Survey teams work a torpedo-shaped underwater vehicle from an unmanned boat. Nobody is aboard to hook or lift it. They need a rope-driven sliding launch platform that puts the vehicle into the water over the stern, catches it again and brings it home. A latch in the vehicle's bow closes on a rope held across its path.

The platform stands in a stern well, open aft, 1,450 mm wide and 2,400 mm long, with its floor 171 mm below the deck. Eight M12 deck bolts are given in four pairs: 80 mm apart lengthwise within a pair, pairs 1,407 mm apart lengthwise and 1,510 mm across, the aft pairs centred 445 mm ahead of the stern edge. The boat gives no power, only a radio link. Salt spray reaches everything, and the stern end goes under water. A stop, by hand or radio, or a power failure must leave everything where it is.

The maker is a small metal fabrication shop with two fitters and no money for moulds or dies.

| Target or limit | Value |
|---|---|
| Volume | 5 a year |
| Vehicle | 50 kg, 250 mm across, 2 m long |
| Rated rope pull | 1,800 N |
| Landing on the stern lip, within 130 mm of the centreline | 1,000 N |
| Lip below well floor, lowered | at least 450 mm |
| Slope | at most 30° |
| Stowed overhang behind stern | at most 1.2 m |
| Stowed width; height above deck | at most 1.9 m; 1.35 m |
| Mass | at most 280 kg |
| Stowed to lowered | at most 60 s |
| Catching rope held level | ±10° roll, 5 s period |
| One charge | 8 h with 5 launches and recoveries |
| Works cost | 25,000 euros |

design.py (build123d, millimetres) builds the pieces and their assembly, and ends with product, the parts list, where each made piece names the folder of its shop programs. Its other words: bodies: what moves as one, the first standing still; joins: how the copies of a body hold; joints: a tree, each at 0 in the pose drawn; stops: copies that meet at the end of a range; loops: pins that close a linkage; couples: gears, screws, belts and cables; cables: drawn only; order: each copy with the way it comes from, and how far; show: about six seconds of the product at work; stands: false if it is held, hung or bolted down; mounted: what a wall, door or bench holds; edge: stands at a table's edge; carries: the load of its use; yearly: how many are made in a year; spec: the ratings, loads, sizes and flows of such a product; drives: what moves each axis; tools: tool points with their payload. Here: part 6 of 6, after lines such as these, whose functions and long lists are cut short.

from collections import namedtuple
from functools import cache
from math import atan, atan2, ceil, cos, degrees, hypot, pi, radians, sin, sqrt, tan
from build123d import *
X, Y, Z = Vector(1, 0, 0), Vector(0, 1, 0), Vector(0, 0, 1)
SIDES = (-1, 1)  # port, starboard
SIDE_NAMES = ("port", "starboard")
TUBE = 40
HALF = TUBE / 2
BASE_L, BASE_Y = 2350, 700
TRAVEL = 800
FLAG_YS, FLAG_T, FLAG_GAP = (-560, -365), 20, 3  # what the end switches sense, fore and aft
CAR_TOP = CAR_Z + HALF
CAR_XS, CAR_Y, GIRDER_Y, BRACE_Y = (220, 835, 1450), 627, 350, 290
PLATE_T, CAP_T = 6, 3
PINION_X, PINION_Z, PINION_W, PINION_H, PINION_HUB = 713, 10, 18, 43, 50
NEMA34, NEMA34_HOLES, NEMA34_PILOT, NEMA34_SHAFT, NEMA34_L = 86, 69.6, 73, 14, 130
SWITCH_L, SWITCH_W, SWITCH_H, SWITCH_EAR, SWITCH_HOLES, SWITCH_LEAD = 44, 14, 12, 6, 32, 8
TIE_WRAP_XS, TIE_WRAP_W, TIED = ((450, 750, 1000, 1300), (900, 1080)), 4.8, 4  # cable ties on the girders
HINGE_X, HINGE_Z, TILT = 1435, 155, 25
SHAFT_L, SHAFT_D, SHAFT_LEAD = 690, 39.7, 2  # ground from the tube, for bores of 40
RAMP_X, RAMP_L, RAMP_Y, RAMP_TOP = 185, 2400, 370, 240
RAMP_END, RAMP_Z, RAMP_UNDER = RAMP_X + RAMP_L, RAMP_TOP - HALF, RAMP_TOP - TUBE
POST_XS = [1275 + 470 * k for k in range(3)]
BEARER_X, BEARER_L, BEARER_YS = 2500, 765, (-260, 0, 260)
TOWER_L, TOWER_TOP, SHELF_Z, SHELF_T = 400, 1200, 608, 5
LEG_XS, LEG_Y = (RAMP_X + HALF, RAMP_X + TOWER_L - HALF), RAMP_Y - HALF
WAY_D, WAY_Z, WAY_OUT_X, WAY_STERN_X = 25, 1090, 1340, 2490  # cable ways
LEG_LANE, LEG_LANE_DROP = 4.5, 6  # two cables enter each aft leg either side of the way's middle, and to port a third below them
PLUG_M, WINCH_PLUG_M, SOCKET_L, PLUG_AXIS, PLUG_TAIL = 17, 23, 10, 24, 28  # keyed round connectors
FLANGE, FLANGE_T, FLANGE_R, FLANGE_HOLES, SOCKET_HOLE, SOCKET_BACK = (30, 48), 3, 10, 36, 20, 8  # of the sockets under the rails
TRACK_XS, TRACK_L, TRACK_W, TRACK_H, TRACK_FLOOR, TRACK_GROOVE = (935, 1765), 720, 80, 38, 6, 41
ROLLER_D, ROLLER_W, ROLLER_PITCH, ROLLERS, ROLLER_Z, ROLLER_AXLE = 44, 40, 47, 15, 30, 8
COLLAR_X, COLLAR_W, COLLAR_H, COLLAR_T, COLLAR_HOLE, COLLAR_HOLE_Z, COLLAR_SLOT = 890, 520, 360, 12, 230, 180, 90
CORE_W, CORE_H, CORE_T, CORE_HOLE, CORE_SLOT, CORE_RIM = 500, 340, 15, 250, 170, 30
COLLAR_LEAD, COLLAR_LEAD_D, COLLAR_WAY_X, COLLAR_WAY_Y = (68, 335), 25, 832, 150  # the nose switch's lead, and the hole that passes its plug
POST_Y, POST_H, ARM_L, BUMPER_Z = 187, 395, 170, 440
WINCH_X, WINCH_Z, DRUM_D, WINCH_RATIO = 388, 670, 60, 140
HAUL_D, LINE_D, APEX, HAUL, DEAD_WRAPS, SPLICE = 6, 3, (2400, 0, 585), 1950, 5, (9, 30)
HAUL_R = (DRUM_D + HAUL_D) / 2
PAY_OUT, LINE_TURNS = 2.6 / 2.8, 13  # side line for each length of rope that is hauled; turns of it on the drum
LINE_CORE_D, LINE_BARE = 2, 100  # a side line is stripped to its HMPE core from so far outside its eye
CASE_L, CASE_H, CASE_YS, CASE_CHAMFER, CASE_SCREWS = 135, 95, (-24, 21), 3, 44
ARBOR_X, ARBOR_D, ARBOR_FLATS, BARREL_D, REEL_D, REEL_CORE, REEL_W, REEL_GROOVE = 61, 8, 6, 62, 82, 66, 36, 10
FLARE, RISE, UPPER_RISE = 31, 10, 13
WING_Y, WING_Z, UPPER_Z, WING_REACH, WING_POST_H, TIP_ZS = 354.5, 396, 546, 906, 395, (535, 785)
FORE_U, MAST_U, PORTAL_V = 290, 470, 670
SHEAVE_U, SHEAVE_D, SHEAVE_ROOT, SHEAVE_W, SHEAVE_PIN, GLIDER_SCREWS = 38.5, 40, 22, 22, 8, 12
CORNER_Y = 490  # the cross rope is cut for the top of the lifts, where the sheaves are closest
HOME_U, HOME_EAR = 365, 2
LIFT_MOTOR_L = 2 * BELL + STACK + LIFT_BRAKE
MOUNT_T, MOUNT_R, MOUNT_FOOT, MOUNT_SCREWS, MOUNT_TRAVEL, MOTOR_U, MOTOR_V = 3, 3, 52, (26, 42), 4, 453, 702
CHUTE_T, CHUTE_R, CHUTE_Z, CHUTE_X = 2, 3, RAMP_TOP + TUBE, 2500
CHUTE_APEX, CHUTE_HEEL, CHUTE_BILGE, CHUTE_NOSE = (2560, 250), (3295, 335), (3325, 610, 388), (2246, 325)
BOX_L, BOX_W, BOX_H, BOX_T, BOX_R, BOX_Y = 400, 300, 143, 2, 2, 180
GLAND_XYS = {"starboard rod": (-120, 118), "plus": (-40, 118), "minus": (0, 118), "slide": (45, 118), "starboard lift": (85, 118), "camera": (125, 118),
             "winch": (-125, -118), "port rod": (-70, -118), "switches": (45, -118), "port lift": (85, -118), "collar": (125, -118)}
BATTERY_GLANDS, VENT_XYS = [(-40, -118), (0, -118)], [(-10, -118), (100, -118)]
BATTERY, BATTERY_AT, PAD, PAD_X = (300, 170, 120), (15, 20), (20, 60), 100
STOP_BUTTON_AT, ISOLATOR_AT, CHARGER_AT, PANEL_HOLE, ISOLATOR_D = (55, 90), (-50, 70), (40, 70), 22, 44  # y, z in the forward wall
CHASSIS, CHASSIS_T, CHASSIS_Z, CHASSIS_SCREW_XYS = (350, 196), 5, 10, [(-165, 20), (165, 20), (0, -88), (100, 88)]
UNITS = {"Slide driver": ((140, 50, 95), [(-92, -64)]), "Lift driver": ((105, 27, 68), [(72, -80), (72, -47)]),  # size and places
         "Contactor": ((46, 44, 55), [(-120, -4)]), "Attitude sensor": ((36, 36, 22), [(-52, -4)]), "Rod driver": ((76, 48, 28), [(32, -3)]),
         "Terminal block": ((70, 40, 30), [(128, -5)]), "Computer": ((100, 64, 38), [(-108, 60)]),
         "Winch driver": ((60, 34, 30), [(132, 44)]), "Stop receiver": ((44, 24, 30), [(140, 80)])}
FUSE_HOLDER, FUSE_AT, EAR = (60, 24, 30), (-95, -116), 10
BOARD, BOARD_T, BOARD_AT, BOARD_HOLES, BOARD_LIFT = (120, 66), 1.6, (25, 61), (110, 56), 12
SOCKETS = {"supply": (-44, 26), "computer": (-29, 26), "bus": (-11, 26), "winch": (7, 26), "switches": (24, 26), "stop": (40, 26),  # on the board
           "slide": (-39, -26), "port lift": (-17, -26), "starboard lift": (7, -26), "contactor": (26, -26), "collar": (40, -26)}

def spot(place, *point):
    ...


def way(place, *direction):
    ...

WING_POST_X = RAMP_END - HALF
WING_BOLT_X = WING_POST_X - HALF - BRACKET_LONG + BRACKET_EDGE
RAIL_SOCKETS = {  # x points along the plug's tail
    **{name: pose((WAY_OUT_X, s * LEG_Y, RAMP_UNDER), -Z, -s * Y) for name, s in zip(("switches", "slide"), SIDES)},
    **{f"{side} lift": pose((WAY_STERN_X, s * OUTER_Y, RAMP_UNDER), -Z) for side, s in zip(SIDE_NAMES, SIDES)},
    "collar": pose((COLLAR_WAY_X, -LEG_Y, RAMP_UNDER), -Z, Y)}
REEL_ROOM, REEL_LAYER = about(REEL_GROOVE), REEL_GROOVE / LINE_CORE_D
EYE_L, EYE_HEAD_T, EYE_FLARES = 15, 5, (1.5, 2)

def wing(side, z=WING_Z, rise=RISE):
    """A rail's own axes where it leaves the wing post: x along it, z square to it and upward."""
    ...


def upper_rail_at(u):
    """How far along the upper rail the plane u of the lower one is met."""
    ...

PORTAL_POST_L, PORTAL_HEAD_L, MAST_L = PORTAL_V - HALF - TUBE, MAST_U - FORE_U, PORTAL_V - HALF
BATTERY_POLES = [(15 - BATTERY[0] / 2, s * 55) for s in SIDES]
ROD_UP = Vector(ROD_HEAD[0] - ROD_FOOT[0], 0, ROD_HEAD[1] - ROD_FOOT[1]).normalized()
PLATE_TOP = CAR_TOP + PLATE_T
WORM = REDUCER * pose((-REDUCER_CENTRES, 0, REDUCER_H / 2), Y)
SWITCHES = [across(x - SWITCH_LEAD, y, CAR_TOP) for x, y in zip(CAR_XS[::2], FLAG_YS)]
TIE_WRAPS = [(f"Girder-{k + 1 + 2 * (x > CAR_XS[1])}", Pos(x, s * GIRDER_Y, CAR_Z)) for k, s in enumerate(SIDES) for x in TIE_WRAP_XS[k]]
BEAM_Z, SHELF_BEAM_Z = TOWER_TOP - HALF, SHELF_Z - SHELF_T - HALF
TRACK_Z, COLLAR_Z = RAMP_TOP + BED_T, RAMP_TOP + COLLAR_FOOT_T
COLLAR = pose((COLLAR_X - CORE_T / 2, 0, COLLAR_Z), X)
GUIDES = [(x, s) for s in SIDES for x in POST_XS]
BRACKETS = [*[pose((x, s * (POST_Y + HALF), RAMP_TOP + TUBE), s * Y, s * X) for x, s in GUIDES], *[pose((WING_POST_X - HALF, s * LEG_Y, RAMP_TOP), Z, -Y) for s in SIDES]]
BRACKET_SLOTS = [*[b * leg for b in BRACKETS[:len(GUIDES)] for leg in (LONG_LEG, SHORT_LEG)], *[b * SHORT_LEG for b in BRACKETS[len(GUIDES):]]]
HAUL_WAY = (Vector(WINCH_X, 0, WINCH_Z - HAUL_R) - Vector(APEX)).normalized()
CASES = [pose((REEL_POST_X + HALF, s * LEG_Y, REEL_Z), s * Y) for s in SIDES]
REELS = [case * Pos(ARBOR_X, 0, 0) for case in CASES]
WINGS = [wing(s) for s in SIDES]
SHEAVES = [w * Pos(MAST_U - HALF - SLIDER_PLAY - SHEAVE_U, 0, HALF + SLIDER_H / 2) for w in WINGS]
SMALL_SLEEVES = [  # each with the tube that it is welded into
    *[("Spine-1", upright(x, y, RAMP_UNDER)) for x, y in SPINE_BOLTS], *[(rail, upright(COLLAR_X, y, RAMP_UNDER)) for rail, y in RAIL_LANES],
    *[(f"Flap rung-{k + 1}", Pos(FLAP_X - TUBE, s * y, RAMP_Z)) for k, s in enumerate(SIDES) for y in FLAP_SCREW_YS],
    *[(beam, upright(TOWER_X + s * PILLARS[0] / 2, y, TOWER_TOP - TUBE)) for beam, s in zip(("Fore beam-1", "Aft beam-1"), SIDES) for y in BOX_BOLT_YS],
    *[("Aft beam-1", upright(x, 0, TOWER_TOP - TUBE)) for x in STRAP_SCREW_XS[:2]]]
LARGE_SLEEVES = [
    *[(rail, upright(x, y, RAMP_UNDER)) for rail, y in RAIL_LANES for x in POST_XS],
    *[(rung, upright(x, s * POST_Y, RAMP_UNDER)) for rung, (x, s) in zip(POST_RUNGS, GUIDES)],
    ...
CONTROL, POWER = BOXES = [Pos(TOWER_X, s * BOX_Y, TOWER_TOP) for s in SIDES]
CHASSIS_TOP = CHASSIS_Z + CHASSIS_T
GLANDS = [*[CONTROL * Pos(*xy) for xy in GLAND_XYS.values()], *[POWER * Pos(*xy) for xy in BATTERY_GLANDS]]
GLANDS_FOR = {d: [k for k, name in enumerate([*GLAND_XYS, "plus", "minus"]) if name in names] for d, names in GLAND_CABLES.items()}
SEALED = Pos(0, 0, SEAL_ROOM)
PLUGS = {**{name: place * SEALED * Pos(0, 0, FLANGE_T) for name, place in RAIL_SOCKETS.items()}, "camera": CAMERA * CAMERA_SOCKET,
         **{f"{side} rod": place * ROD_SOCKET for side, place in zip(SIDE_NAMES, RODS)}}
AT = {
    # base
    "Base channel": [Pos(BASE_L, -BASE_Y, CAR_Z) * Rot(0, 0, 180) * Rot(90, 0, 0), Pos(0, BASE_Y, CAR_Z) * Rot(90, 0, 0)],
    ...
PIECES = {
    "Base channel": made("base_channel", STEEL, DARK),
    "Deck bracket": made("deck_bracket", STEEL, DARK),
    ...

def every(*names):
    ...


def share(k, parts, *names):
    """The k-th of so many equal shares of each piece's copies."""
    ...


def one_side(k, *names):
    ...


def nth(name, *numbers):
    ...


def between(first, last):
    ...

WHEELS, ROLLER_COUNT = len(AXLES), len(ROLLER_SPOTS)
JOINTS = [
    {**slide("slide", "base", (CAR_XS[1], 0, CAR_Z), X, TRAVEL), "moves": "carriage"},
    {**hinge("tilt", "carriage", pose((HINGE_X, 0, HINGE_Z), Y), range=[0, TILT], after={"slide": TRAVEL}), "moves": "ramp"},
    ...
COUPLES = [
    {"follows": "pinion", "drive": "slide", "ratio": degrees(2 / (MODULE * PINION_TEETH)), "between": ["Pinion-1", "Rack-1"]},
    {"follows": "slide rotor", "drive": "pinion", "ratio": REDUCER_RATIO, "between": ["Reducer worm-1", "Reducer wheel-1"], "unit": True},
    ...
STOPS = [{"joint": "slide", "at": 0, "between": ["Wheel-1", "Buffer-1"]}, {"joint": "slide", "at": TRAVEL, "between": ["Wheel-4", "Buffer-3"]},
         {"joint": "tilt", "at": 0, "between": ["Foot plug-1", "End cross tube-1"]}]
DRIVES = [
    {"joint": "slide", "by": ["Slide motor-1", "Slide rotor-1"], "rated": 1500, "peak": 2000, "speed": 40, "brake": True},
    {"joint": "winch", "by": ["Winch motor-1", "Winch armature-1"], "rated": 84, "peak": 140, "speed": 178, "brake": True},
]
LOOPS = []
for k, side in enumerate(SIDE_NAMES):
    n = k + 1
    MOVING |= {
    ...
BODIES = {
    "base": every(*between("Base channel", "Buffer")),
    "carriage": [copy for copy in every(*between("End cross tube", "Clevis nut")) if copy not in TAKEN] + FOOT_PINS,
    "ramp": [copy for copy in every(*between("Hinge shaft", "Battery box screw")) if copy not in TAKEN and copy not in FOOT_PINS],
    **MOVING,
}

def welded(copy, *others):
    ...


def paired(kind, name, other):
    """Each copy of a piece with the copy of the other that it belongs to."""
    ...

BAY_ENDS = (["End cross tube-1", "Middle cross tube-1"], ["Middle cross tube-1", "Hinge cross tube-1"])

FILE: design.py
CABLE_SEALS = dict(zip([k + 1 for glands in GLANDS_FOR.values() for k in glands], every(*between("Sensor cable seal", "Slide cable seal"))))
BOX_BUSHES = {"Control box-1": every("Weld bush")[:len(CHASSIS_SCREW_XYS)], "Battery box-1": every("Weld bush")[len(CHASSIS_SCREW_XYS):]}
RUNGS = ("Rung", "Post rung", "Flap rung")
LONG_TUBES = every("Port rail", "Inner rail", "Spine", "Starboard rail")
JOINS = [
    *paired("weld", "Deck bracket", "Base channel"), *paired("weld", "Fore stop", "Base channel"),
    *[[buffer, stop, "glue"] for buffer, stop in zip(every("Buffer"), every("Fore stop", "Aft stop"))],
    *[[tie, girder, "tie"] for tie, (girder, _) in zip(every("Cable tie"), TIE_WRAPS)],
    *[join for bay, name in enumerate(("Fore side tube", "Aft side tube")) for tube in every(name) + one_side(bay, "Girder", "Keel tube") for join in welded(tube, *BAY_ENDS[bay])],
    *welded("Inner strut-1", "Keel tube-1", "Girder-2"), *welded("Outer strut-1", "Girder-2", "Fore side tube-2"),
    *[[cap, tube, "weld"] for k, tube in enumerate(every("End cross tube", "Hinge cross tube", "Middle cross tube")) for cap in share(k, len(CAR_XS), "Cross tube cap")],
    *[join for brace, keel in zip(every("Carriage brace"), nth("Keel tube", 1, 2, 2)) for join in welded(brace, keel, "Middle cross tube-1")],
    *welded("Drive plate-1", "Keel tube-1", "Girder-2"), *welded("Hinge seat-1", "Keel tube-2", "Hinge cross tube-1"), *welded("Tackle eye-1", "End cross tube-1"),
    *paired("press", "Wheel bearing inner", "Wheel axle"), *paired("press", "Wheel bearing outer", "Wheel"), *paired("press", "Hinge bush", "Hinge block"),
    *[join for tube in LONG_TUBES for join in welded(tube, "Head tube-1", "Stern tube-1")],
    *welded("Spine-1", *every(*RUNGS, "Middle bearer")), *[join for rung in RUNGS for join in paired("weld", rung, "Inner rail")],
    *welded("Stern tube-1", *every("Side bearer", "Middle bearer")), *paired("weld", "Side bearer", "Inner rail"),
    *[[cap, tube, "weld"] for k, tube in enumerate(every("Head tube", "Stern tube")) for cap in one_side(k, "End tube cap")],
    *paired("weld", "Bearer tie", "Side bearer"), *welded("Middle bearer-1", *every("Bearer tie")), *welded("Lip tube-1", *every("Side bearer", "Middle bearer")),
    *paired("glue", "Rung strip", "Rung"),
    *welded("Head tube-1", *every("Ramp foot"), *nth("Lower leg", 1, 2)), *paired("press", "Foot plug", "Ramp foot"), *paired("press", "Shaft plug", "Hinge shaft"),
    *welded("Shelf-1", *every("Lower leg", "Shelf side", "Shelf beam", "Upper leg", "Cable leg", "Tower stay")), *paired("weld", "Lower leg", "Shelf beam"),
    *[[copy, tube, "weld"] for copy, (tube, _) in zip(every("Small crush tube", "Large crush tube"), SMALL_SLEEVES + LARGE_SLEEVES)],
    *[[boss, tube, "weld"] for j, tube in enumerate(every("Fore side tube", "Aft side tube")) for boss in share(2 * (j % 2) + j // 2, 4, "Axle boss")],
    *[[bush, eye, "press"] for bush, eye in zip(every("Eye bush"), every("Rod housing", "Rod ram"))],
    *[[sleeve, lid, "press"] for k, lid in enumerate(every("Control lid", "Battery lid")) for sleeve in one_side(k, "Lid sleeve")],
    *paired("weld", "Outrigger", "Top side"), *paired("weld", "Outrigger", "Outrigger tie"),
    *paired("press", "Roller axle", "Roller track"), *welded("Collar core-1", "Collar foot-1"), *paired("weld", "Bracket rib", "Post bracket"),
    *paired("weld", "Tensioner stay", "Tensioner pad"),
    *paired("press", "Spring barrel", "Line drum"), *paired("press", "Line eye", "Tensioner case"), *welded("Chute floor-1", *every("Port cheek", "Starboard cheek", "Port flap", "Starboard flap")),
    *[[seal, f"Gland-{n}", "press"] for n, seal in CABLE_SEALS.items()], *paired("press", "Idler pin", "Lift mast"), *paired("press", "Sheave pin", "Slider"),
    *[[bush, box, "weld"] for box, bushes in BOX_BUSHES.items() for bush in bushes], *paired("press", "Board standoff", "Chassis"),
    *[[bead, box, "glue"] for k, box in enumerate(every("Control box", "Battery box")) for bead in one_side(k, "Corner seal")],
    *paired("glue", "Bumper nose", "Bumper plate"), *paired("glue", "Battery pad", "Battery clamp"), ["Lid gasket-1", "Control lid-1", "glue"], ["Lid gasket-2", "Battery lid-1", "glue"],
]
for k, side in enumerate(SIDE_NAMES):
    n, rail = k + 1, f"{side.title()} rail-1"
    JOINS += [
        *welded(f"Rod plate-{n}", f"Girder-{n}", f"Fore side tube-{n}"), *welded(rail, f"Inner rail-{n}", *nth("Lower leg", n, n + 2)),
        *welded(f"Rail doubler-{n}", rail, f"Inner rail-{n}"), [f"{side.title()} leg seal-1", f"Cable leg-{n}", "glue"],
        *welded(f"Shelf side-{n}", *nth("Lower leg", n, n + 2)), *welded(f"Top side-{n}", f"Upper leg-{n}", f"Cable leg-{n}", "Fore beam-1", "Aft beam-1"),
        *welded(f"Upper leg-{n}", f"Tower stay-{n}", "Fore beam-1"), *welded(f"Cable leg-{n}", f"Tower stay-{n + 2}", "Aft beam-1"),
        *welded(f"{side.title()} tensioner post-1", *one_side(k, "Tensioner foot", "Tensioner stay")),
    ]


# ================================================================ order of assembly
def put(copies, direction=Z, travel=100, **more):
    return {"put": copies, "from": direction, "travel": travel, **more}


def built(name, steps, direction=Z, travel=100, **more):
    """A group that is built aside, and the step that puts it in."""
    return [{"group": name, "steps": [{"put": steps[0]["put"]} if "put" in steps[0] else steps[0], *steps[1:]]}, put([f"@{name}"], direction, travel, **more)]


def place_of(copy):
    name, _, number = copy.rpartition("-")
    return AT[name][int(number) - 1]


def axial(copy):
    return way(place_of(copy), 0, 0, 1)


def driven(copies, travel=70, axis=Z):
    """Screws, nuts and pins come in along their own axes."""
    steps = {}
    for copy in copies:
        steps.setdefault(tuple(round(v, 5) + 0 for v in way(place_of(copy), axis)), []).append(copy)
    return [put(group, direction, travel) for direction, group in steps.items()]


def fed(sleeves):
    return driven(sleeves, TUBE + 5, X)


def in_channel(name):
    """These nuts come in past the channel's lips."""
    return [{"put": [nut for nut in every(name) if s * place_of(nut).position.Y > 0], "path": [axial(f"{name}-1") * 15, -s * Y * 55]} for s in SIDES]


def clipped(copy):
    return put([copy], way(place_of(copy), -1, 0, 0), 25)


def hammered(copy):
    """A hammer nut drops into its slot and turns a quarter."""
    return put([copy], axial(copy), 15, turn={"at": place_of(copy).position, "axis": axial(copy), "angle": 90})


def wheel_steps(k):
    axle, wheel, clip, shim, nut = share(k, WHEELS, "Wheel axle", "Wheel", "Axle clip", "Axle shim", "Axle nut")
    out = axial(axle)
    return [*built(f"wheel {k + 1}", [put([axle]), put(share(k, WHEELS, "Wheel bearing inner", "Wheel bearing outer"), out, 30), clipped(clip), put([wheel], out, 40),
                                       put([shim], -out, 70)], out, 80), put([nut], -out, 30)]


CARRIAGE_STEPS = [
    *built("carriage frame", [
        put(["Middle cross tube-1"]), put(every("Keel tube")), put(every("Carriage brace")), put(every("Girder")), put(every("Fore side tube", "Aft side tube")),
        put(every("End cross tube", "Hinge cross tube")), put(every("Inner strut", "Outer strut")), put(every("Rod plate", "Drive plate", "Hinge seat")), put(["Tackle eye-1"], -X, 50), *fed(every("Axle boss")),
        *driven(every("Cross tube cap"), 20)]),
    *[step for k in range(WHEELS) for step in wheel_steps(k)],
    *built("slide drive", [put(every("Reducer case", "Reducer wheel", "Reducer worm")), put(every("Slide motor", "Slide rotor"), Y, 50), *driven(every("Slide motor screw"), 150)], Z, 160),
    *driven(every("Reducer screw")), put(["Pinion-1"], -Z, 60), put(["Pinion washer-1"], -Z, 20), *driven(["Pinion bolt-1"], 40),
    {"put": ["Pinion screw-1"], "path": [Y * 50, -Z * 50]},
    *[step for k, s in enumerate(SIDES) for step in built(f"hinge block {k + 1}", [put(one_side(k, "Hinge block")), put(one_side(k, "Hinge bush"), s * Y, 40)])],
    *driven(every("Block screw")), put(every("Rod clevis", "End switch")), *driven(every("Clevis screw", "Switch screw")), *driven(every("Clevis nut"), 20),
    {"put": every("Cable tie"), "in_place": "tied"},
]
RAMP_FRAME_STEPS = [
    put(["Spine-1"]), put(every(*RUNGS)), put(every("Inner rail")), put(every("Port rail", "Starboard rail")), put(every("Head tube", "Stern tube")),
    *driven(every("End tube cap"), 20), put(every("Ramp foot"), -Z), put(every("Side bearer", "Middle bearer")), put(every("Bearer tie")), put(["Lip tube-1"]),
    put(every("Lower leg")), put(every("Shelf side")), put(every("Shelf beam")), put(["Shelf-1"]),
    put(every("Upper leg", "Cable leg")), put(every("Tower stay"), X, 45), put(every("Top side")), put(every("Fore beam", "Aft beam")), put(every("Outrigger")), put(every("Outrigger tie")),
    *fed(every("Small crush tube", "Large crush tube")), put(every("Rail doubler"), -Z),
]


def rod_steps(k):
    return built(f"{SIDE_NAMES[k]} push rod", [put(one_side(k, "Rod housing", "Rod tube", "Rod motor", "Rod screw", "Rod ram")), *driven(nth("Eye bush", k + 1, k + 3), 35),
                                               put(one_side(k, "Rod hanger"), ROD_UP, 50),
                                               *driven(nth("Rod pin", k + 1)), clipped(f"Pin clip-{k + 1}")], -Z, 80)


def bracket_steps(k, direction):
    return built(f"bracket {k + 1}", [put(nth("Post bracket", k + 1)), put(nth("Bracket rib", k + 1), way(BRACKETS[k], 0, 0, 1))], direction, 150)


def guide_steps(k):
    out, mine = GUIDES[k][1] * Y, lambda *names: share(k, len(GUIDES), *names)
    return built(f"guide {k + 1}", [
        put(mine("Guide post")), put(nth("Bracket nut", 2 * k + 1) + mine("Bumper nut"), Z, POST_H), put(mine("Guide arm"), out), put(nth("Bracket nut", 2 * k + 2) + mine("Arm nut"), out, ARM_L),
        *bracket_steps(k, out), *driven(nth("Bracket screw", 2 * k + 1, 2 * k + 2)), put(mine("Bumper plate", "Bumper nose"), -out, 20)])


def tensioner_steps(k):
    out, mine = SIDES[k] * Y, lambda *names: one_side(k, *names)
    return [*built(f"tensioner stand {k + 1}", [put(mine("Tensioner foot", "Tensioner pad")), put([f"{SIDE_NAMES[k].title()} tensioner post-1"]), put(mine("Tensioner stay"))]),
            *built(f"tensioner {k + 1}", [put(mine("Tensioner case")), put(mine("Line eye"), X, 20), clipped(f"Eye clip-{k + 1}"),
                                          *built(f"reel {k + 1}", [put(mine("Line drum")), put(mine("Spring arbor", "Spring barrel"), out, 50)], out, 60),
                                          put(mine("Tensioner cover"), out, 20), *driven(mine("Cover screw"))], out, 80), *driven(mine("Case screw"))]


def wing_steps(k):
    side, mine = SIDE_NAMES[k].title(), lambda *names: one_side(k, *names)
    u, inboard, v = way(WINGS[k], 1, 0, 0), way(WINGS[k], 0, -SIDES[k], 0), way(WINGS[k], 0, 0, 1)
    screws, nuts = mine("Frame screw"), mine("Root nut")
    frame = [put([f"{side} lower rail-1"]), put(mine("Portal post"), v), *driven(screws[:1]), put([f"{side} upper rail-1"], inboard), *driven(screws[1:2]),
             *built(f"mast {k + 1}", [put(mine("Lift mast")), put(mine("Tip rail"), u), *driven(screws[2:3])], v), *driven(screws[3:4]), put(mine("Tip post"), u), *driven(screws[4:]),
             *[put([nut], way(place_of(nut), -1, 0, 0), 45) for nut in nuts[::3]],
             *built(f"wing post {k + 1}", [put(mine("Wing post")), put([nut for nut in nuts if nut not in nuts[::3]], Z, WING_POST_H)], -X),
             put(mine("Root plate"), -SIDES[k] * Y, 30), *driven(mine("Root screw"), 30)]
    head = [put(mine("Portal head")), put(mine("Mount nut"), -u, PORTAL_HEAD_L), hammered(f"Home nut-{k + 1}"), *driven(mine("Home switch"), 15), *driven(mine("Home screw"), 15)]
    belt = [{"put": mine("Belt"), "in_place": "threaded"}, {"put": mine("Belt clamp"), "along": f"Belt-{k + 1}"}]  # the clamp takes both ends above the open mast, and runs down the slot with them
    return built(f"wing {k + 1}", [
        *built(f"wing frame {k + 1}", frame), put(mine("Idler wheel", "Idler sleeve"), inboard, 50), put(mine("Idler pin"), u, 25),
        *belt, put(mine("Belt keeper"), way(WINGS[k], 0, 1, 0), 25), *driven(mine("Keeper screw"), 20),
        put(mine("Glider"), v, PORTAL_V), put(mine("Slider"), way(WINGS[k], 0, -1, 0), 60), *driven(mine("Glider screw"), 50), *driven(mine("Clamp screw")),
        put(mine("Sheave"), -u, 45), put(mine("Sheave pin"), v, 60), *built(f"portal head {k + 1}", head, v), *driven(mine("Portal screw")),
        put(mine("Motor mount"), v), *driven(mine("Mount screw")),
        put(mine("Lift motor front", "Lift motor stack", "Lift motor back", "Lift rotor"), -u, 40), *driven(mine("Lift motor screw")),
        put(mine("Belt pulley"), u, 30), *driven(mine("Pulley screw"), 25),
        *[hammered(nut) for nut in mine("Hammer nut")], put(nth("Bracket nut", 2 * len(GUIDES) + k + 1), Z, POST_H)], Z, 300)


def box_steps(k, inside):
    glands = (range(1, len(GLAND_XYS) + 1), range(len(GLAND_XYS) + 1, len(GLANDS) + 1))[k]
    box, bushes = list(BOX_BUSHES.items())[k]
    inserts = [CABLE_SEALS[n] for n in glands if n in CABLE_SEALS]
    return built(("control box", "battery box")[k], [
        put([box]), put(bushes, Z, 160), {"put": one_side(k, "Corner seal"), "in_place": "poured"}, *driven(one_side(k, "Vent seal"), 10),
        *driven(nth("Gland", *glands) + one_side(k, "Vent"), 20), *driven(nth("Gland nut", *glands) + one_side(k, "Vent nut"), 20),
        *driven(inserts, 25), *inside])


CONTROL_STEPS = [
    *built("chassis", [put(["Chassis-1"]), put(every("Board standoff"), -Z, 20), put(every(*UNITS, "Control board")), *driven(every("Unit screw", "Board screw"), 120)], Z, 160),
    *driven(every("Chassis screw"), 160), *driven(["Panel seal-1"], 10), *driven(["Stop button-1"], 50), {"put": ["Panel nut-1"], "path": [X * 40, Z * 90]},
]
POWER_STEPS = [
    *driven(nth("Panel seal", 2, 3), 10), *driven(["Charging socket-1"], 50),
    {"put": ["Isolator-1", "Panel nut-3"], "path": [X * 40, Z * 110]}, *driven(["Panel nut-2"], 30),
    put(every("Battery", "Fuse holder"), Z, 160),
    *built("battery clamp", [put(["Battery clamp-1"]), *driven(every("Battery pad"), 15, -Z)], Z, 160), *driven(every("Battery box screw"), 160),
]
ORDER = [
    {"put": every("Fore tie", "Lower tie", "Rack diagonal")},
    *[step for k, s in enumerate(SIDES) for step in built(f"beam {k + 1}", [put(one_side(k, "Base channel")), put(one_side(k, "Deck bracket"), s * Y),
                                                                              put(one_side(k, "Fore stop"), -s * Y)])],
    *driven(every("Tie screw"), 22), *in_channel("Tie nut"), put(["Fore flag-1"]), *driven(every("Fore flag screw"), 25), put(nth("Buffer", 1, 2), X, 20),
    *built("carriage", CARRIAGE_STEPS, X, BASE_L), {"put": ["Rack-1"], "path": [Y * 20, X * -BASE_L]}, *driven(every("Rack screw"), 25),
    *built("aft flag", [put(["Flag tie-1"]), put(["Aft flag-1"]), *driven(every("Aft flag screw")), put(["Flag nut-1"]), put(["Flag bolt-1"]),
                        put(["Target nut-1"], -Z, 20), put(["Flag target-1"], -Z, 20)]),
    *[step for k in range(2) for step in built(f"aft stop {k + 1}", [put(one_side(k, "Aft stop")), put(nth("Buffer", k + 3), -X, 20)], X, 160)],
    put(["Upper tie-1"]), *driven(every("Upper tie screw"), 22), *in_channel("Upper tie nut"),
    *built("ramp", [*built("ramp frame", RAMP_FRAME_STEPS), put(every("Foot plug"), -Z, 30), *driven(every("Leg grommet"), 15), put(every("Rail grommet"), -Z, TUBE + 5),
                    *driven(every("Blind grommet", "Drain valve", "Socket gasket"), 15), *driven(every("Rail socket"), 15), *driven(every("Socket screw"), 15), put(every("Rung strip"), -X, 30),
                    put(every("Hinge lug"), -Z), *driven(every("Lug screw")), *rod_steps(0), *rod_steps(1), put(every("Hanger shim"), Z, 40), *driven(every("Hanger screw")),
                    *[step for k in range(len(GUIDES)) for step in guide_steps(k)], *driven(every("Arm screw", "Post screw"), 65)], Z, 250),
    put(every("Set ring"), X, 120), put(["Hinge shaft-1"], -Y, SHAFT_L + 20), {"put": every("Lug set screw"), "path": [-Z * 20, X * 200]}, *driven(every("Ring set screw"), 20), *driven(every("Shaft plug"), 25, -Z),
    *driven(nth("Rod pin", 3, 4)), clipped("Pin clip-3"), clipped("Pin clip-4"),
    put(every(*between("Winch motor", "Winch tie bar")), -X, 320), *driven(every("Winch bolt")), *driven(every("Winch nut"), 30),
    put(["Fairlead-1"]), *driven(every("Fairlead screw")), *driven(every("Fairlead nut"), 30),
    put(["Track bed-1"]), put(every("Roller track")), put(every("Track sleeve")), put(every("Track washer")), *driven(every("Track bolt")), *driven(every("Track nut"), 15), put(every("Roller"), Z, 50), put(every("Roller axle"), -Y, TRACK_W + 5),
    *built("collar stand", [put(["Collar foot-1"]), put(["Collar core-1"])]), *driven(every("Collar bolt")), *driven(every("Collar nut"), 20), *driven(["Spine screw-1"], 55),
    put(every("Collar back plate", "Collar nose plate"), Z, 400), put(every("Nose switch", "Nose lever"), Z, 120), *driven(every("Collar screw"), 45),
    *built("chute", [put(["Chute floor-1"]), put(["Port cheek-1"], -Y), put(["Starboard cheek-1"], Y), put(every("Port flap", "Starboard flap"), -X)], Z, 200), *driven(every("Chute screw", "Flap bolt")), *driven(every("Flap nut"), 20),
    *tensioner_steps(0), *tensioner_steps(1), *driven(every("Foot screw"), 55),
    *wing_steps(0), *wing_steps(1), *driven(every("Wing post screw", "Flange screw")), *bracket_steps(len(GUIDES), Z), *bracket_steps(len(GUIDES) + 1, Z),
    *driven(nth("Bracket screw", len(BRACKET_SLOTS) - 1, len(BRACKET_SLOTS)), 25), *driven(every("Wing bolt")), *driven(every("Wing nut"), 25),
    *built("camera", [put(["Camera-1"]), put(["Camera strap-1"]), *driven(every("Camera screw"))], X, 100), *driven(every("Strap bolt")), *driven(every("Strap nut"), 20),
    *box_steps(0, CONTROL_STEPS), *box_steps(1, POWER_STEPS),
    put(share(0, 2, "Pillar ring"), Z, 160), put(every("Box pillar"), Z, 160), *driven(every("Box screw"), 60), put(share(1, 2, "Pillar ring"), Z, 20),
    *[step for k, lid in enumerate(every("Control lid", "Battery lid")) for step in built(f"lid {k + 1}", [put([lid]), put(one_side(k, "Lid gasket"), -Z), put(one_side(k, "Lid sleeve"), Z, 30)])],
    *driven(every("Lid screw")),
    *[{"put": nth("Plug", k + 1), "path": [-Z * 12, s * Y * 80]} for k, s in enumerate(SIDES)], *driven(every("Plug", "Winch plug")[len(SIDES):], 12),
    {"put": every("Port leg seal", "Starboard leg seal"), "in_place": "poured"}, {"put": ["Rope splice-1"], "in_place": "tied"},
]


# ================================================================ ropes and cables
BEND_R, IN_SLOT = 3.6, HALF - 8.2  # times the cable's diameter; from a profile's axis to a cable in its slot
LIFT_LANE, HINGE_LANE = (-LEG_LANE, 317, 215), (LEG_LANE, 329, 224)  # off the leg's middle, then y and z in the rail
ROPE, LINE = "#f090f0 plastic", "#f2ee5c plastic"  # braided HMPE


def on(body, *points):
    return [(body, Vector(point)) for point in points]


def run(d, corners):
    """Straight from corner to corner, with an arc in each."""
    points = [point for _, point in corners]
    heads = [(b - a).normalized() for a, b in zip(points, points[1:])]
    through = [[*corners[0], heads[0]]]
    for (body, corner), before, after in zip(corners[1:], heads, heads[1:]):
        half, r = radians(before.get_angle(after)) / 2, BEND_R * d
        crown = corner + (after - before).normalized() * r * (1 / cos(half) - 1)
        through += [[body, corner - before * r * tan(half), before], [body, crown, (before + after).normalized()], [body, corner + after * r * tan(half), after]]
    return through + [[*corners[-1], heads[-1]]]


def cable(d, *runs, finish="black rubber"):
    """Between two runs it hangs free."""
    return {"d": d, "finish": finish, "through": [point for corners in runs for point in run(d, corners)]}


def terminal(name, x, copy=0, row=0):
    (_, _, height), places = UNITS[name]
    return spot(CONTROL, places[copy][0] + x, places[copy][1] + 4 * row, CHASSIS_TOP + height)


def socket(name):
    return spot(CONTROL, BOARD_AT[0] + SOCKETS[name][0], BOARD_AT[1] + SOCKETS[name][1], CHASSIS_Z + BOARD_LIFT + BOARD_T)


def arch(start, end, height):
    """Up from one point, across at a height above the boxes' floor, and down to the other."""
    return [start, (start.X, start.Y, TOWER_TOP + height), (end.X, end.Y, TOWER_TOP + height), end]


def jumper(d, start, end, height):
    return cable(d, on("ramp", *arch(start, end, height)))


def leaving(gland, start, height, z):
    """From a terminal over to a gland, and down through it to the height z."""
    return arch(start, spot(CONTROL, *GLAND_XYS[gland], z - TOWER_TOP), height)


def down_the_leg(gland, start, height, s, lane):
    """Across under the boxes, in at the leg's grommet, down the leg and aft in the rail, inboard of its bolts."""
    out, x, y = leaving(gland, start, height, WAY_Z), LEG_XS[1], s * (LEG_Y + lane[0])
    return [*out, (out[-1].X, y, WAY_Z), (x, y, WAY_Z), (x, y, lane[2]), (x + 60, y, lane[2]), (x + 160, s * lane[1], lane[2])]


def into_socket(name, z):
    """From its lane in the rail down to the back of a socket."""
    back = spot(RAIL_SOCKETS[name] * SEALED, 0, 0, -SOCKET_BACK)
    return [(back.X - 25, back.Y, z), back]


def tail(plug, beyond=10):
    return [spot(plug, PLUG_TAIL + x, 0, PLUG_AXIS) for x in (0, beyond)]


def to_the_hinge(name, start, height, s):
    return on("ramp", *down_the_leg(name, start, height, s, HINGE_LANE), (POST_XS[0] + 10, s * HINGE_LANE[1], HINGE_LANE[2]), *into_socket(name, HINGE_LANE[2]))


def lift_cable(k):
    s, name = SIDES[k], f"{SIDE_NAMES[k]} lift"
    return cable(6, on("ramp", *down_the_leg(name, terminal("Lift driver", 40, k), 106, s, LIFT_LANE), (WING_BOLT_X, s * LIFT_LANE[1], LIFT_LANE[2]), *into_socket(name, LIFT_LANE[2])))

def wing_lead(k):
    """Stays with the wing: from its plug round the stern, up the wing post's aft slot, along the upper rail's and up the portal's to the motor."""
    s, w, upper, (start, _) = SIDES[k], WINGS[k], wing(SIDES[k], UPPER_Z, UPPER_RISE), tail(PLUGS[f"{SIDE_NAMES[k]} lift"])
    x, y, u = WING_POST_X + IN_SLOT, s * LEG_Y, FORE_U - IN_SLOT
    return cable(6, on(
        "ramp", start, (RAMP_END + 5, start.Y, start.Z), (RAMP_END + 5, y, RAMP_Z), (RAMP_END + 5, y, RAMP_TOP + 10), (x, y, RAMP_TOP + 50), (x, y, UPPER_Z + 64),
        (RAMP_END + 36, y, UPPER_Z + 64), spot(upper, 75, 0, HALF + 12), spot(upper, 120, 0, IN_SLOT), spot(upper, upper_rail_at(u), 0, IN_SLOT),
        spot(w, u, 0, PORTAL_V - 90), spot(w, FORE_U - HALF - 6, 0, PORTAL_V - 50), spot(w, FORE_U - HALF - 6, 0, MOTOR_V - 10), spot(w, MOTOR_U - LIFT_MOTOR_L, 0, MOTOR_V - 10)))


def home_lead(k):
    s, w, low, back = SIDES[k], WINGS[k], PORTAL_V - TUBE - 2, MOTOR_U - LIFT_MOTOR_L
    corners = [(HOME_U + 10, s * 7, low + 1), (HOME_U + 10, s * 30, low + 1), (HOME_U + 10, s * 30, MOTOR_V + 6), (back - 18, s * 30, MOTOR_V + 6), (back - 18, s * 8, MOTOR_V + 6), (back, s * 8, MOTOR_V + 6)]
    return cable(2, on("ramp", *[spot(w, *corner) for corner in corners]))


def collar_cable():
    """Down the port leg inside the other two, and along the rail to its socket."""
    out, x, z = leaving("collar", socket("collar"), 122, WAY_Z - LEG_LANE_DROP), LEG_XS[1] - LEG_LANE_DROP, RAMP_UNDER + 14
    return cable(5, on("ramp", *out, (out[-1].X, -LEG_Y, out[-1].Z), (x, -LEG_Y, out[-1].Z), (x, -LEG_Y, z), *into_socket("collar", z)))


def nose_lead():
    """Inboard behind the first rung, up the collar's back beside the opening, and through the back plate to the switch."""
    (start, _), x, up = tail(PLUGS["collar"]), COLLAR_X - CORE_T / 2 - COLLAR_T - 8, COLLAR_Z + COLLAR_LEAD[1]
    return cable(5, on("ramp", start, (start.X, COLLAR_WAY_Y, start.Z), (start.X, COLLAR_WAY_Y, COLLAR_Z + 20), (x, COLLAR_WAY_Y, COLLAR_Z + 70), (x, COLLAR_WAY_Y, up),
                       (x, COLLAR_LEAD[0], up), spot(COLLAR, *COLLAR_LEAD, 0)))


def rod_cable(k):
    s, name = SIDES[k], f"{SIDE_NAMES[k]} rod"
    out = leaving(name, terminal("Rod driver", -25 - 8 * s), (132, 90)[k], BEAM_Z - 42)
    return cable(7, on("ramp", *out, (LEG_XS[0] + 40, s * (LEG_Y + 35), out[-1].Z)), on(name, *tail(PLUGS[name], 4)[::-1]))


def in_battery_box(d, *corners):
    return cable(d, on("ramp", *[spot(POWER, *corner) for corner in corners]))


def haul_rope():
    """The dead wraps turn with the drum; the rope leaves from its underside. A haul fills the first layer to the motor's flange, and a second back to 40 from the centre line."""
    lay = lambda a: a / 360 * (HAUL_D + 0.2)
    wraps = [["winch", (WINCH_X - HAUL_R * sin(radians(a)), lay(a), WINCH_Z - HAUL_R * cos(radians(a))), (cos(radians(a)), 0, -sin(radians(a)))]
             for a in range(360 * DEAD_WRAPS, 0, -45)]
    return {"d": HAUL_D, "finish": ROPE, "through": wraps + run(HAUL_D, [*on("ramp", (WINCH_X, lay(0), WINCH_Z - HAUL_R)), *on("haul", SPLICE_ENDS[0])])}


def side_line(k):
    """The bare core, 2.9 m of it on the spring drum, leaves through the eye; the covered end runs outside the wing, round the sheave and to the window's corner."""
    s, sheave, lift, r = SIDES[k], SHEAVES[k], f"{SIDE_NAMES[k]} lift", (SHEAVE_ROOT + LINE_D) / 2
    wraps, reach = [], (REEL_GROOVE - LINE_CORE_D) / 2
    for a in range(0, 360 * LINE_TURNS, 60):
        layer, turns = divmod(a / 360, REEL_LAYER)
        wound = (REEL_CORE + LINE_CORE_D) / 2 + LINE_CORE_D * (layer + max(2 * (turns - REEL_LAYER) + 1, 0))
        z = (-1) ** layer * min(turns * LINE_CORE_D - reach, reach)
        wraps.append([f"{SIDE_NAMES[k]} reel", spot(REELS[k], wound * cos(radians(a)), -wound * sin(radians(a)), z), way(REELS[k], -sin(radians(a)), -cos(radians(a)), 0)])
    eye = [["ramp", spot(CASES[k], x, 0, 0), X] for x in (CASE_L - EYE_L + 2, CASE_L + EYE_HEAD_T)]
    round_sheave = [[lift, spot(sheave, r * sin(radians(a)), s * r * cos(radians(a)), 0), way(sheave, cos(radians(a)), -s * sin(radians(a)), 0)] for a in (15, 65, 90 + FLARE)]
    lead = (round_sheave[0][1] - eye[1][1]).normalized()
    eye += [["ramp", eye[1][1] + lead * out, lead] for out in (10, LINE_BARE)]
    return [{"d": LINE_CORE_D, "finish": LINE, "through": [*wraps, *eye]}, {"d": LINE_D, "finish": LINE, "through": [eye[-1], *round_sheave, [lift, CORNERS[k], -s * Y]]}]


SPLICE_ENDS = [Vector(APEX) - HAUL_WAY * d * SPLICE[1] / 2 for d in SIDES]
CORNERS = [Vector(sheave.position.X + (SHEAVE_ROOT + LINE_D) / 2, s * CORNER_Y, sheave.position.Z) for sheave, s in zip(SHEAVES, SIDES)]
PLUS, MINUS = [(BATTERY_AT[0] + x, BATTERY_AT[1] + y) for x, y in BATTERY_POLES]
POLE_Z, FUSE_TOP, PANEL_X = BOX_T + BATTERY[2] + 10, CHASSIS_Z + FUSE_HOLDER[2], 30 - BOX_L / 2
PLUS_IN = arch(spot(POWER, PANEL_X, ISOLATOR_AT[0], ISOLATOR_AT[1] + ISOLATOR_D / 2), spot(POWER, *BATTERY_GLANDS[0], -70), POLE_Z + 8)
MINUS_IN = arch(spot(POWER, *MINUS, POLE_Z), spot(POWER, *BATTERY_GLANDS[1], -70), POLE_Z)[1:]
WINCH_OUT = leaving("winch", terminal("Winch driver", -18), 121, BEAM_Z - 60)
WINCH_IN = tail(AT["Winch plug"][0], 70)
CAMERA_OUT = leaving("camera", terminal("Computer", -30), 98, PLUGS["camera"].position.Z)
CAMERA_IN = tail(PLUGS["camera"])[0]
TIED_Z, MOTOR_Z, LOOP_Y = CAR_TOP + TIED, WORM.position.Z, 170

# Supply: LiFePO4 battery 25.6 V 80 A, main fuse 60 A, isolator in the plus lead, two single cores of 10 mm2 to the control box.
# The charging socket has a fuse of 15 A. No cable comes from outside, and the frame carries no current.
# Control rail 24 V 3 A, before the contactor, fused on the terminal block: board, computer, camera, attitude sensor, winch encoder, switches,
#   stop receiver and the contactor's coil; 5 V 1 A on the board.
# Drive rail 24 V 60 A, behind the contactor, each branch fused on the terminal block:
#   slide motor 6 A and its encoder    slide driver 8 A, fuse 10 A    "slide" cable, starboard leg and rail, plug and loop at the hinge
#   lift motors 2 A, their brakes 0.25 A, encoders and home switches    lift drivers 3 A, fuses 5 A    "lift" cables, legs and rails, plugs at the stern, wing slots
#   push rods 8 A each, Hall sensors and end switches    rod driver 2 x 12 A, which keeps them in step, fuse 25 A    "rod" cables, plugs at the rods
#   winch 22 A and its encoder    winch driver 30 A, fuse 30 A    "winch" cable, 2 x 4 mm2 and 4 x 0.5, plug at the winch
# The board pulses and enables the three stepper drivers, and reads each one's alarm, both home switches, both end switches ("switches" cable), the
# nose switch ("collar" cable) and the rod driver's line that says the ramp is down; without that the slide does not run. RS-485 links it to the
# computer, the rod and winch drivers, the winch's encoder and the attitude sensor.
# The rods stop on their own switches, and the lower pair zeroes the Hall counts. The winch's absolute encoder sets the window, and ends veering there
# and hauling after 2.8 m, before the side lines run out. Its driver limits the pull to 1.8 kN, with 15.6, 18.4 and 21.2 A
# on the drum's first, second and third layer, which the computer sets from the encoder; the nose switch, wired to the
# driver too, cuts this to 6 A at a creep, with which the nose is seated and the winch stops.
# The stop button and the radio stop's receiver lie in series with the contactor's coil; the operator carries the radio's button, and its loss stops too.
# Then all drives stop, the controls stay on, and worm, lead screws, the winch's load brake and the lifts' spring brakes hold their loads.
# The fore switch's lead branches off at the aft one, and each home switch's lead at its motor and again at its driver; the branches are not drawn
# Inside the tubes the cables wear braided sleeves; covers keep them in the wings' slots, and ties on tower and collar. These are not drawn
# Hauling pulls the window's corners away from the sheaves, and the side lines pay out 2.6 m; the corners are drawn fast to the lifts
CABLES = [
    haul_rope(), *side_line(0), *side_line(1),
    *[cable(HAUL_D, [*on("haul", SPLICE_ENDS[1]), *on(f"{side} lift", corner)], finish=ROPE) for side, corner in zip(SIDE_NAMES, CORNERS)],
    cable(HAUL_D, [*on("port lift", CORNERS[0]), *on("starboard lift", CORNERS[1])], finish=ROPE),
    # battery box
    in_battery_box(7, (*PLUS, POLE_Z), (PLUS[0], FUSE_AT[1], POLE_Z), (PLUS[0], FUSE_AT[1], FUSE_TOP)),
    in_battery_box(7, (FUSE_AT[0] + 5, FUSE_AT[1], FUSE_TOP), (FUSE_AT[0] + 5, FUSE_AT[1], ISOLATOR_AT[1]), (PANEL_X, ISOLATOR_AT[0] - ISOLATOR_D, ISOLATOR_AT[1]),
                   (PANEL_X, ISOLATOR_AT[0] - ISOLATOR_D / 2, ISOLATOR_AT[1])),
    in_battery_box(4, (PANEL_X, CHARGER_AT[0], CHARGER_AT[1] - 10), *[(x, y, FUSE_TOP / 2) for x, y in (
        (PANEL_X, CHARGER_AT[0]), (PANEL_X, FUSE_AT[1] + 36), (FUSE_AT[0] + 15, FUSE_AT[1] + 36), (FUSE_AT[0] + 15, FUSE_AT[1] + FUSE_HOLDER[1] / 2))]),
    in_battery_box(4, (PANEL_X, CHARGER_AT[0], CHARGER_AT[1] + 10), (PANEL_X, CHARGER_AT[0], POLE_Z - 6), (MINUS[0] - 6, MINUS[1] - 5, POLE_Z - 6)),
    cable(7, on("ramp", *PLUS_IN, *leaving("plus", terminal("Contactor", -15), 110, PLUS_IN[-1].Z)[::-1])),
    cable(7, on("ramp", *MINUS_IN, *leaving("minus", terminal("Terminal block", -4, row=1), 132, MINUS_IN[-1].Z)[::-1])),
    # control box
    jumper(7, terminal("Contactor", 13, row=-1), terminal("Terminal block", -12, row=-1), 100), jumper(7, terminal("Contactor", -7, row=1), terminal("Terminal block", -12, row=1), 116),
    jumper(4, terminal("Terminal block", 14, row=1), socket("supply"), 86), jumper(3, socket("contactor"), terminal("Contactor", 3), 93),
    jumper(5, terminal("Terminal block", -2, row=-1), terminal("Slide driver", 58), 130), jumper(6, terminal("Terminal block", 6), terminal("Rod driver", 10), 68),
    *[jumper(4, terminal("Terminal block", 14 + 6 * k, row=-1), terminal("Lift driver", 10, k), 98) for k in range(2)],
    jumper(7, terminal("Terminal block", 26), terminal("Winch driver", 18), 70), jumper(4, socket("winch"), terminal("Winch driver", 0), 64), jumper(4, socket("slide"), terminal("Slide driver", 45), 126),
    *[jumper(4, socket(f"{side} lift"), terminal("Lift driver", -35, k), 98) for k, side in enumerate(SIDE_NAMES)],
    jumper(5, socket("computer"), terminal("Computer", 35), 72), jumper(4, socket("bus"), terminal("Rod driver", 0), 58),
    jumper(4, terminal("Rod driver", -7), terminal("Attitude sensor", 0), 58), jumper(3, socket("stop"), terminal("Stop receiver", -10), 76),
    jumper(3, terminal("Stop receiver", 10), spot(CONTROL, PANEL_X, STOP_BUTTON_AT[0], STOP_BUTTON_AT[1] + 10), 139),
    # to the drives and sensors
    cable(10, on("ramp", *WINCH_OUT, (LEG_XS[0] + 28, -LEG_Y + 28, BEAM_Z - 160), (LEG_XS[0] + 28, -LEG_Y + 28, WINCH_IN[0].Z + 10), *WINCH_IN[::-1])),
    cable(6, on("ramp", *CAMERA_OUT, (CAMERA_IN.X, CAMERA_OUT[-1].Y, CAMERA_IN.Z), CAMERA_IN)),
    rod_cable(0), rod_cable(1), lift_cable(0), lift_cable(1), wing_lead(0), wing_lead(1), home_lead(0), home_lead(1), collar_cable(), nose_lead(),
    cable(8, to_the_hinge("slide", terminal("Slide driver", -40), 139, 1)), cable(5, to_the_hinge("switches", socket("switches"), 114, -1)),
    cable(8, on("ramp", *tail(PLUGS["slide"])),
          on("carriage", (WAY_OUT_X - 60, LOOP_Y, TIED_Z), (WAY_OUT_X - 110, LOOP_Y, TIED_Z), (WAY_OUT_X - 220, GIRDER_Y, TIED_Z), (CAR_XS[1] + 30, GIRDER_Y, TIED_Z),
             (PINION_X + 60, GIRDER_Y, MOTOR_Z), (WORM.position.X + NEMA34 / 2, GIRDER_Y, MOTOR_Z))),
    cable(5, on("ramp", *tail(PLUGS["switches"])),
          on("carriage", (WAY_OUT_X + 30, -LOOP_Y, TIED_Z), (SWITCHES[1].position.X, -LOOP_Y, TIED_Z), spot(SWITCHES[1], SWITCH_L / 2, 0, TIED))),
    cable(4, on("carriage", (SWITCHES[1].position.X - SWITCH_W / 2, -GIRDER_Y, TIED_Z), (TIE_WRAP_XS[0][0], -GIRDER_Y, TIED_Z), (TIE_WRAP_XS[0][0] - 30, -GIRDER_Y, PLATE_TOP + 3),
                (CAR_XS[0] + 50, -GIRDER_Y, PLATE_TOP + 3), (CAR_XS[0] + 50, FLAG_YS[0], PLATE_TOP), spot(SWITCHES[0], 0, -SWITCH_W / 2, PLATE_T))),
]


product = {
    "name": "Rope-driven sliding launch and recovery platform",
    "yearly": 5,
    "pieces": PIECES,
    "bodies": BODIES,
    "joins": JOINS,
    "joints": JOINTS,
    "stops": STOPS,
    "loops": LOOPS,
    "couples": COUPLES,
    "drives": DRIVES,
    "tools": [{"on": "Roller track-2", "at": (TRACK_XS[1], 0, TRACK_Z + ROLLER_Z + ROLLER_D / 2), "payload_kg": 50}],
    "cables": CABLES,
    "order": ORDER,
    "show": [
        {"move": {"slide": TRAVEL}, "seconds": 1.2},
        {"move": {"tilt": TILT}, "seconds": 1.2},
        {"move": {"port lift": 420, "starboard lift": 180}, "seconds": 0.7},
        {"move": {"port lift": 180, "starboard lift": 420}, "seconds": 0.7},
        {"move": {"port lift": 0, "starboard lift": 0, "winch": 2500}, "seconds": 1.4},
        {"move": {"tilt": 0}, "seconds": 1},
        {"move": {"slide": 0}, "seconds": 1},
    ],
    "carries": [{"on": every("Roller track"), "newtons": 500}],
    "stands": False,
    "mounted": every("Deck bracket"),  # the ties rest on the floor of the boat's stern well, and eight M12 hold the brackets down
    "edge": [1, 0, BASE_L],
    "spec": {
        "grams": 210000,
        "volts": 24,
        "loads": [{"on": "Collar nose plate-1", "newtons": 1800, "way": -X},  # the winch's rated pull on the vehicle's nose
                  {"on": "Middle bearer-1", "newtons": 1000, "way": -Z, "at": (BEARER_X + BEARER_L, 0, CHUTE_Z)},  # the vehicle lands with 2 g, over the middle bearer
                  {"on": "Chute floor-1", "newtons": 1000, "way": -Z, "at": (CHUTE_HEEL[0], BEARER_YS[2] / 2, CHUTE_Z + CHUTE_T)}],  # or on the lip between two
    },
}
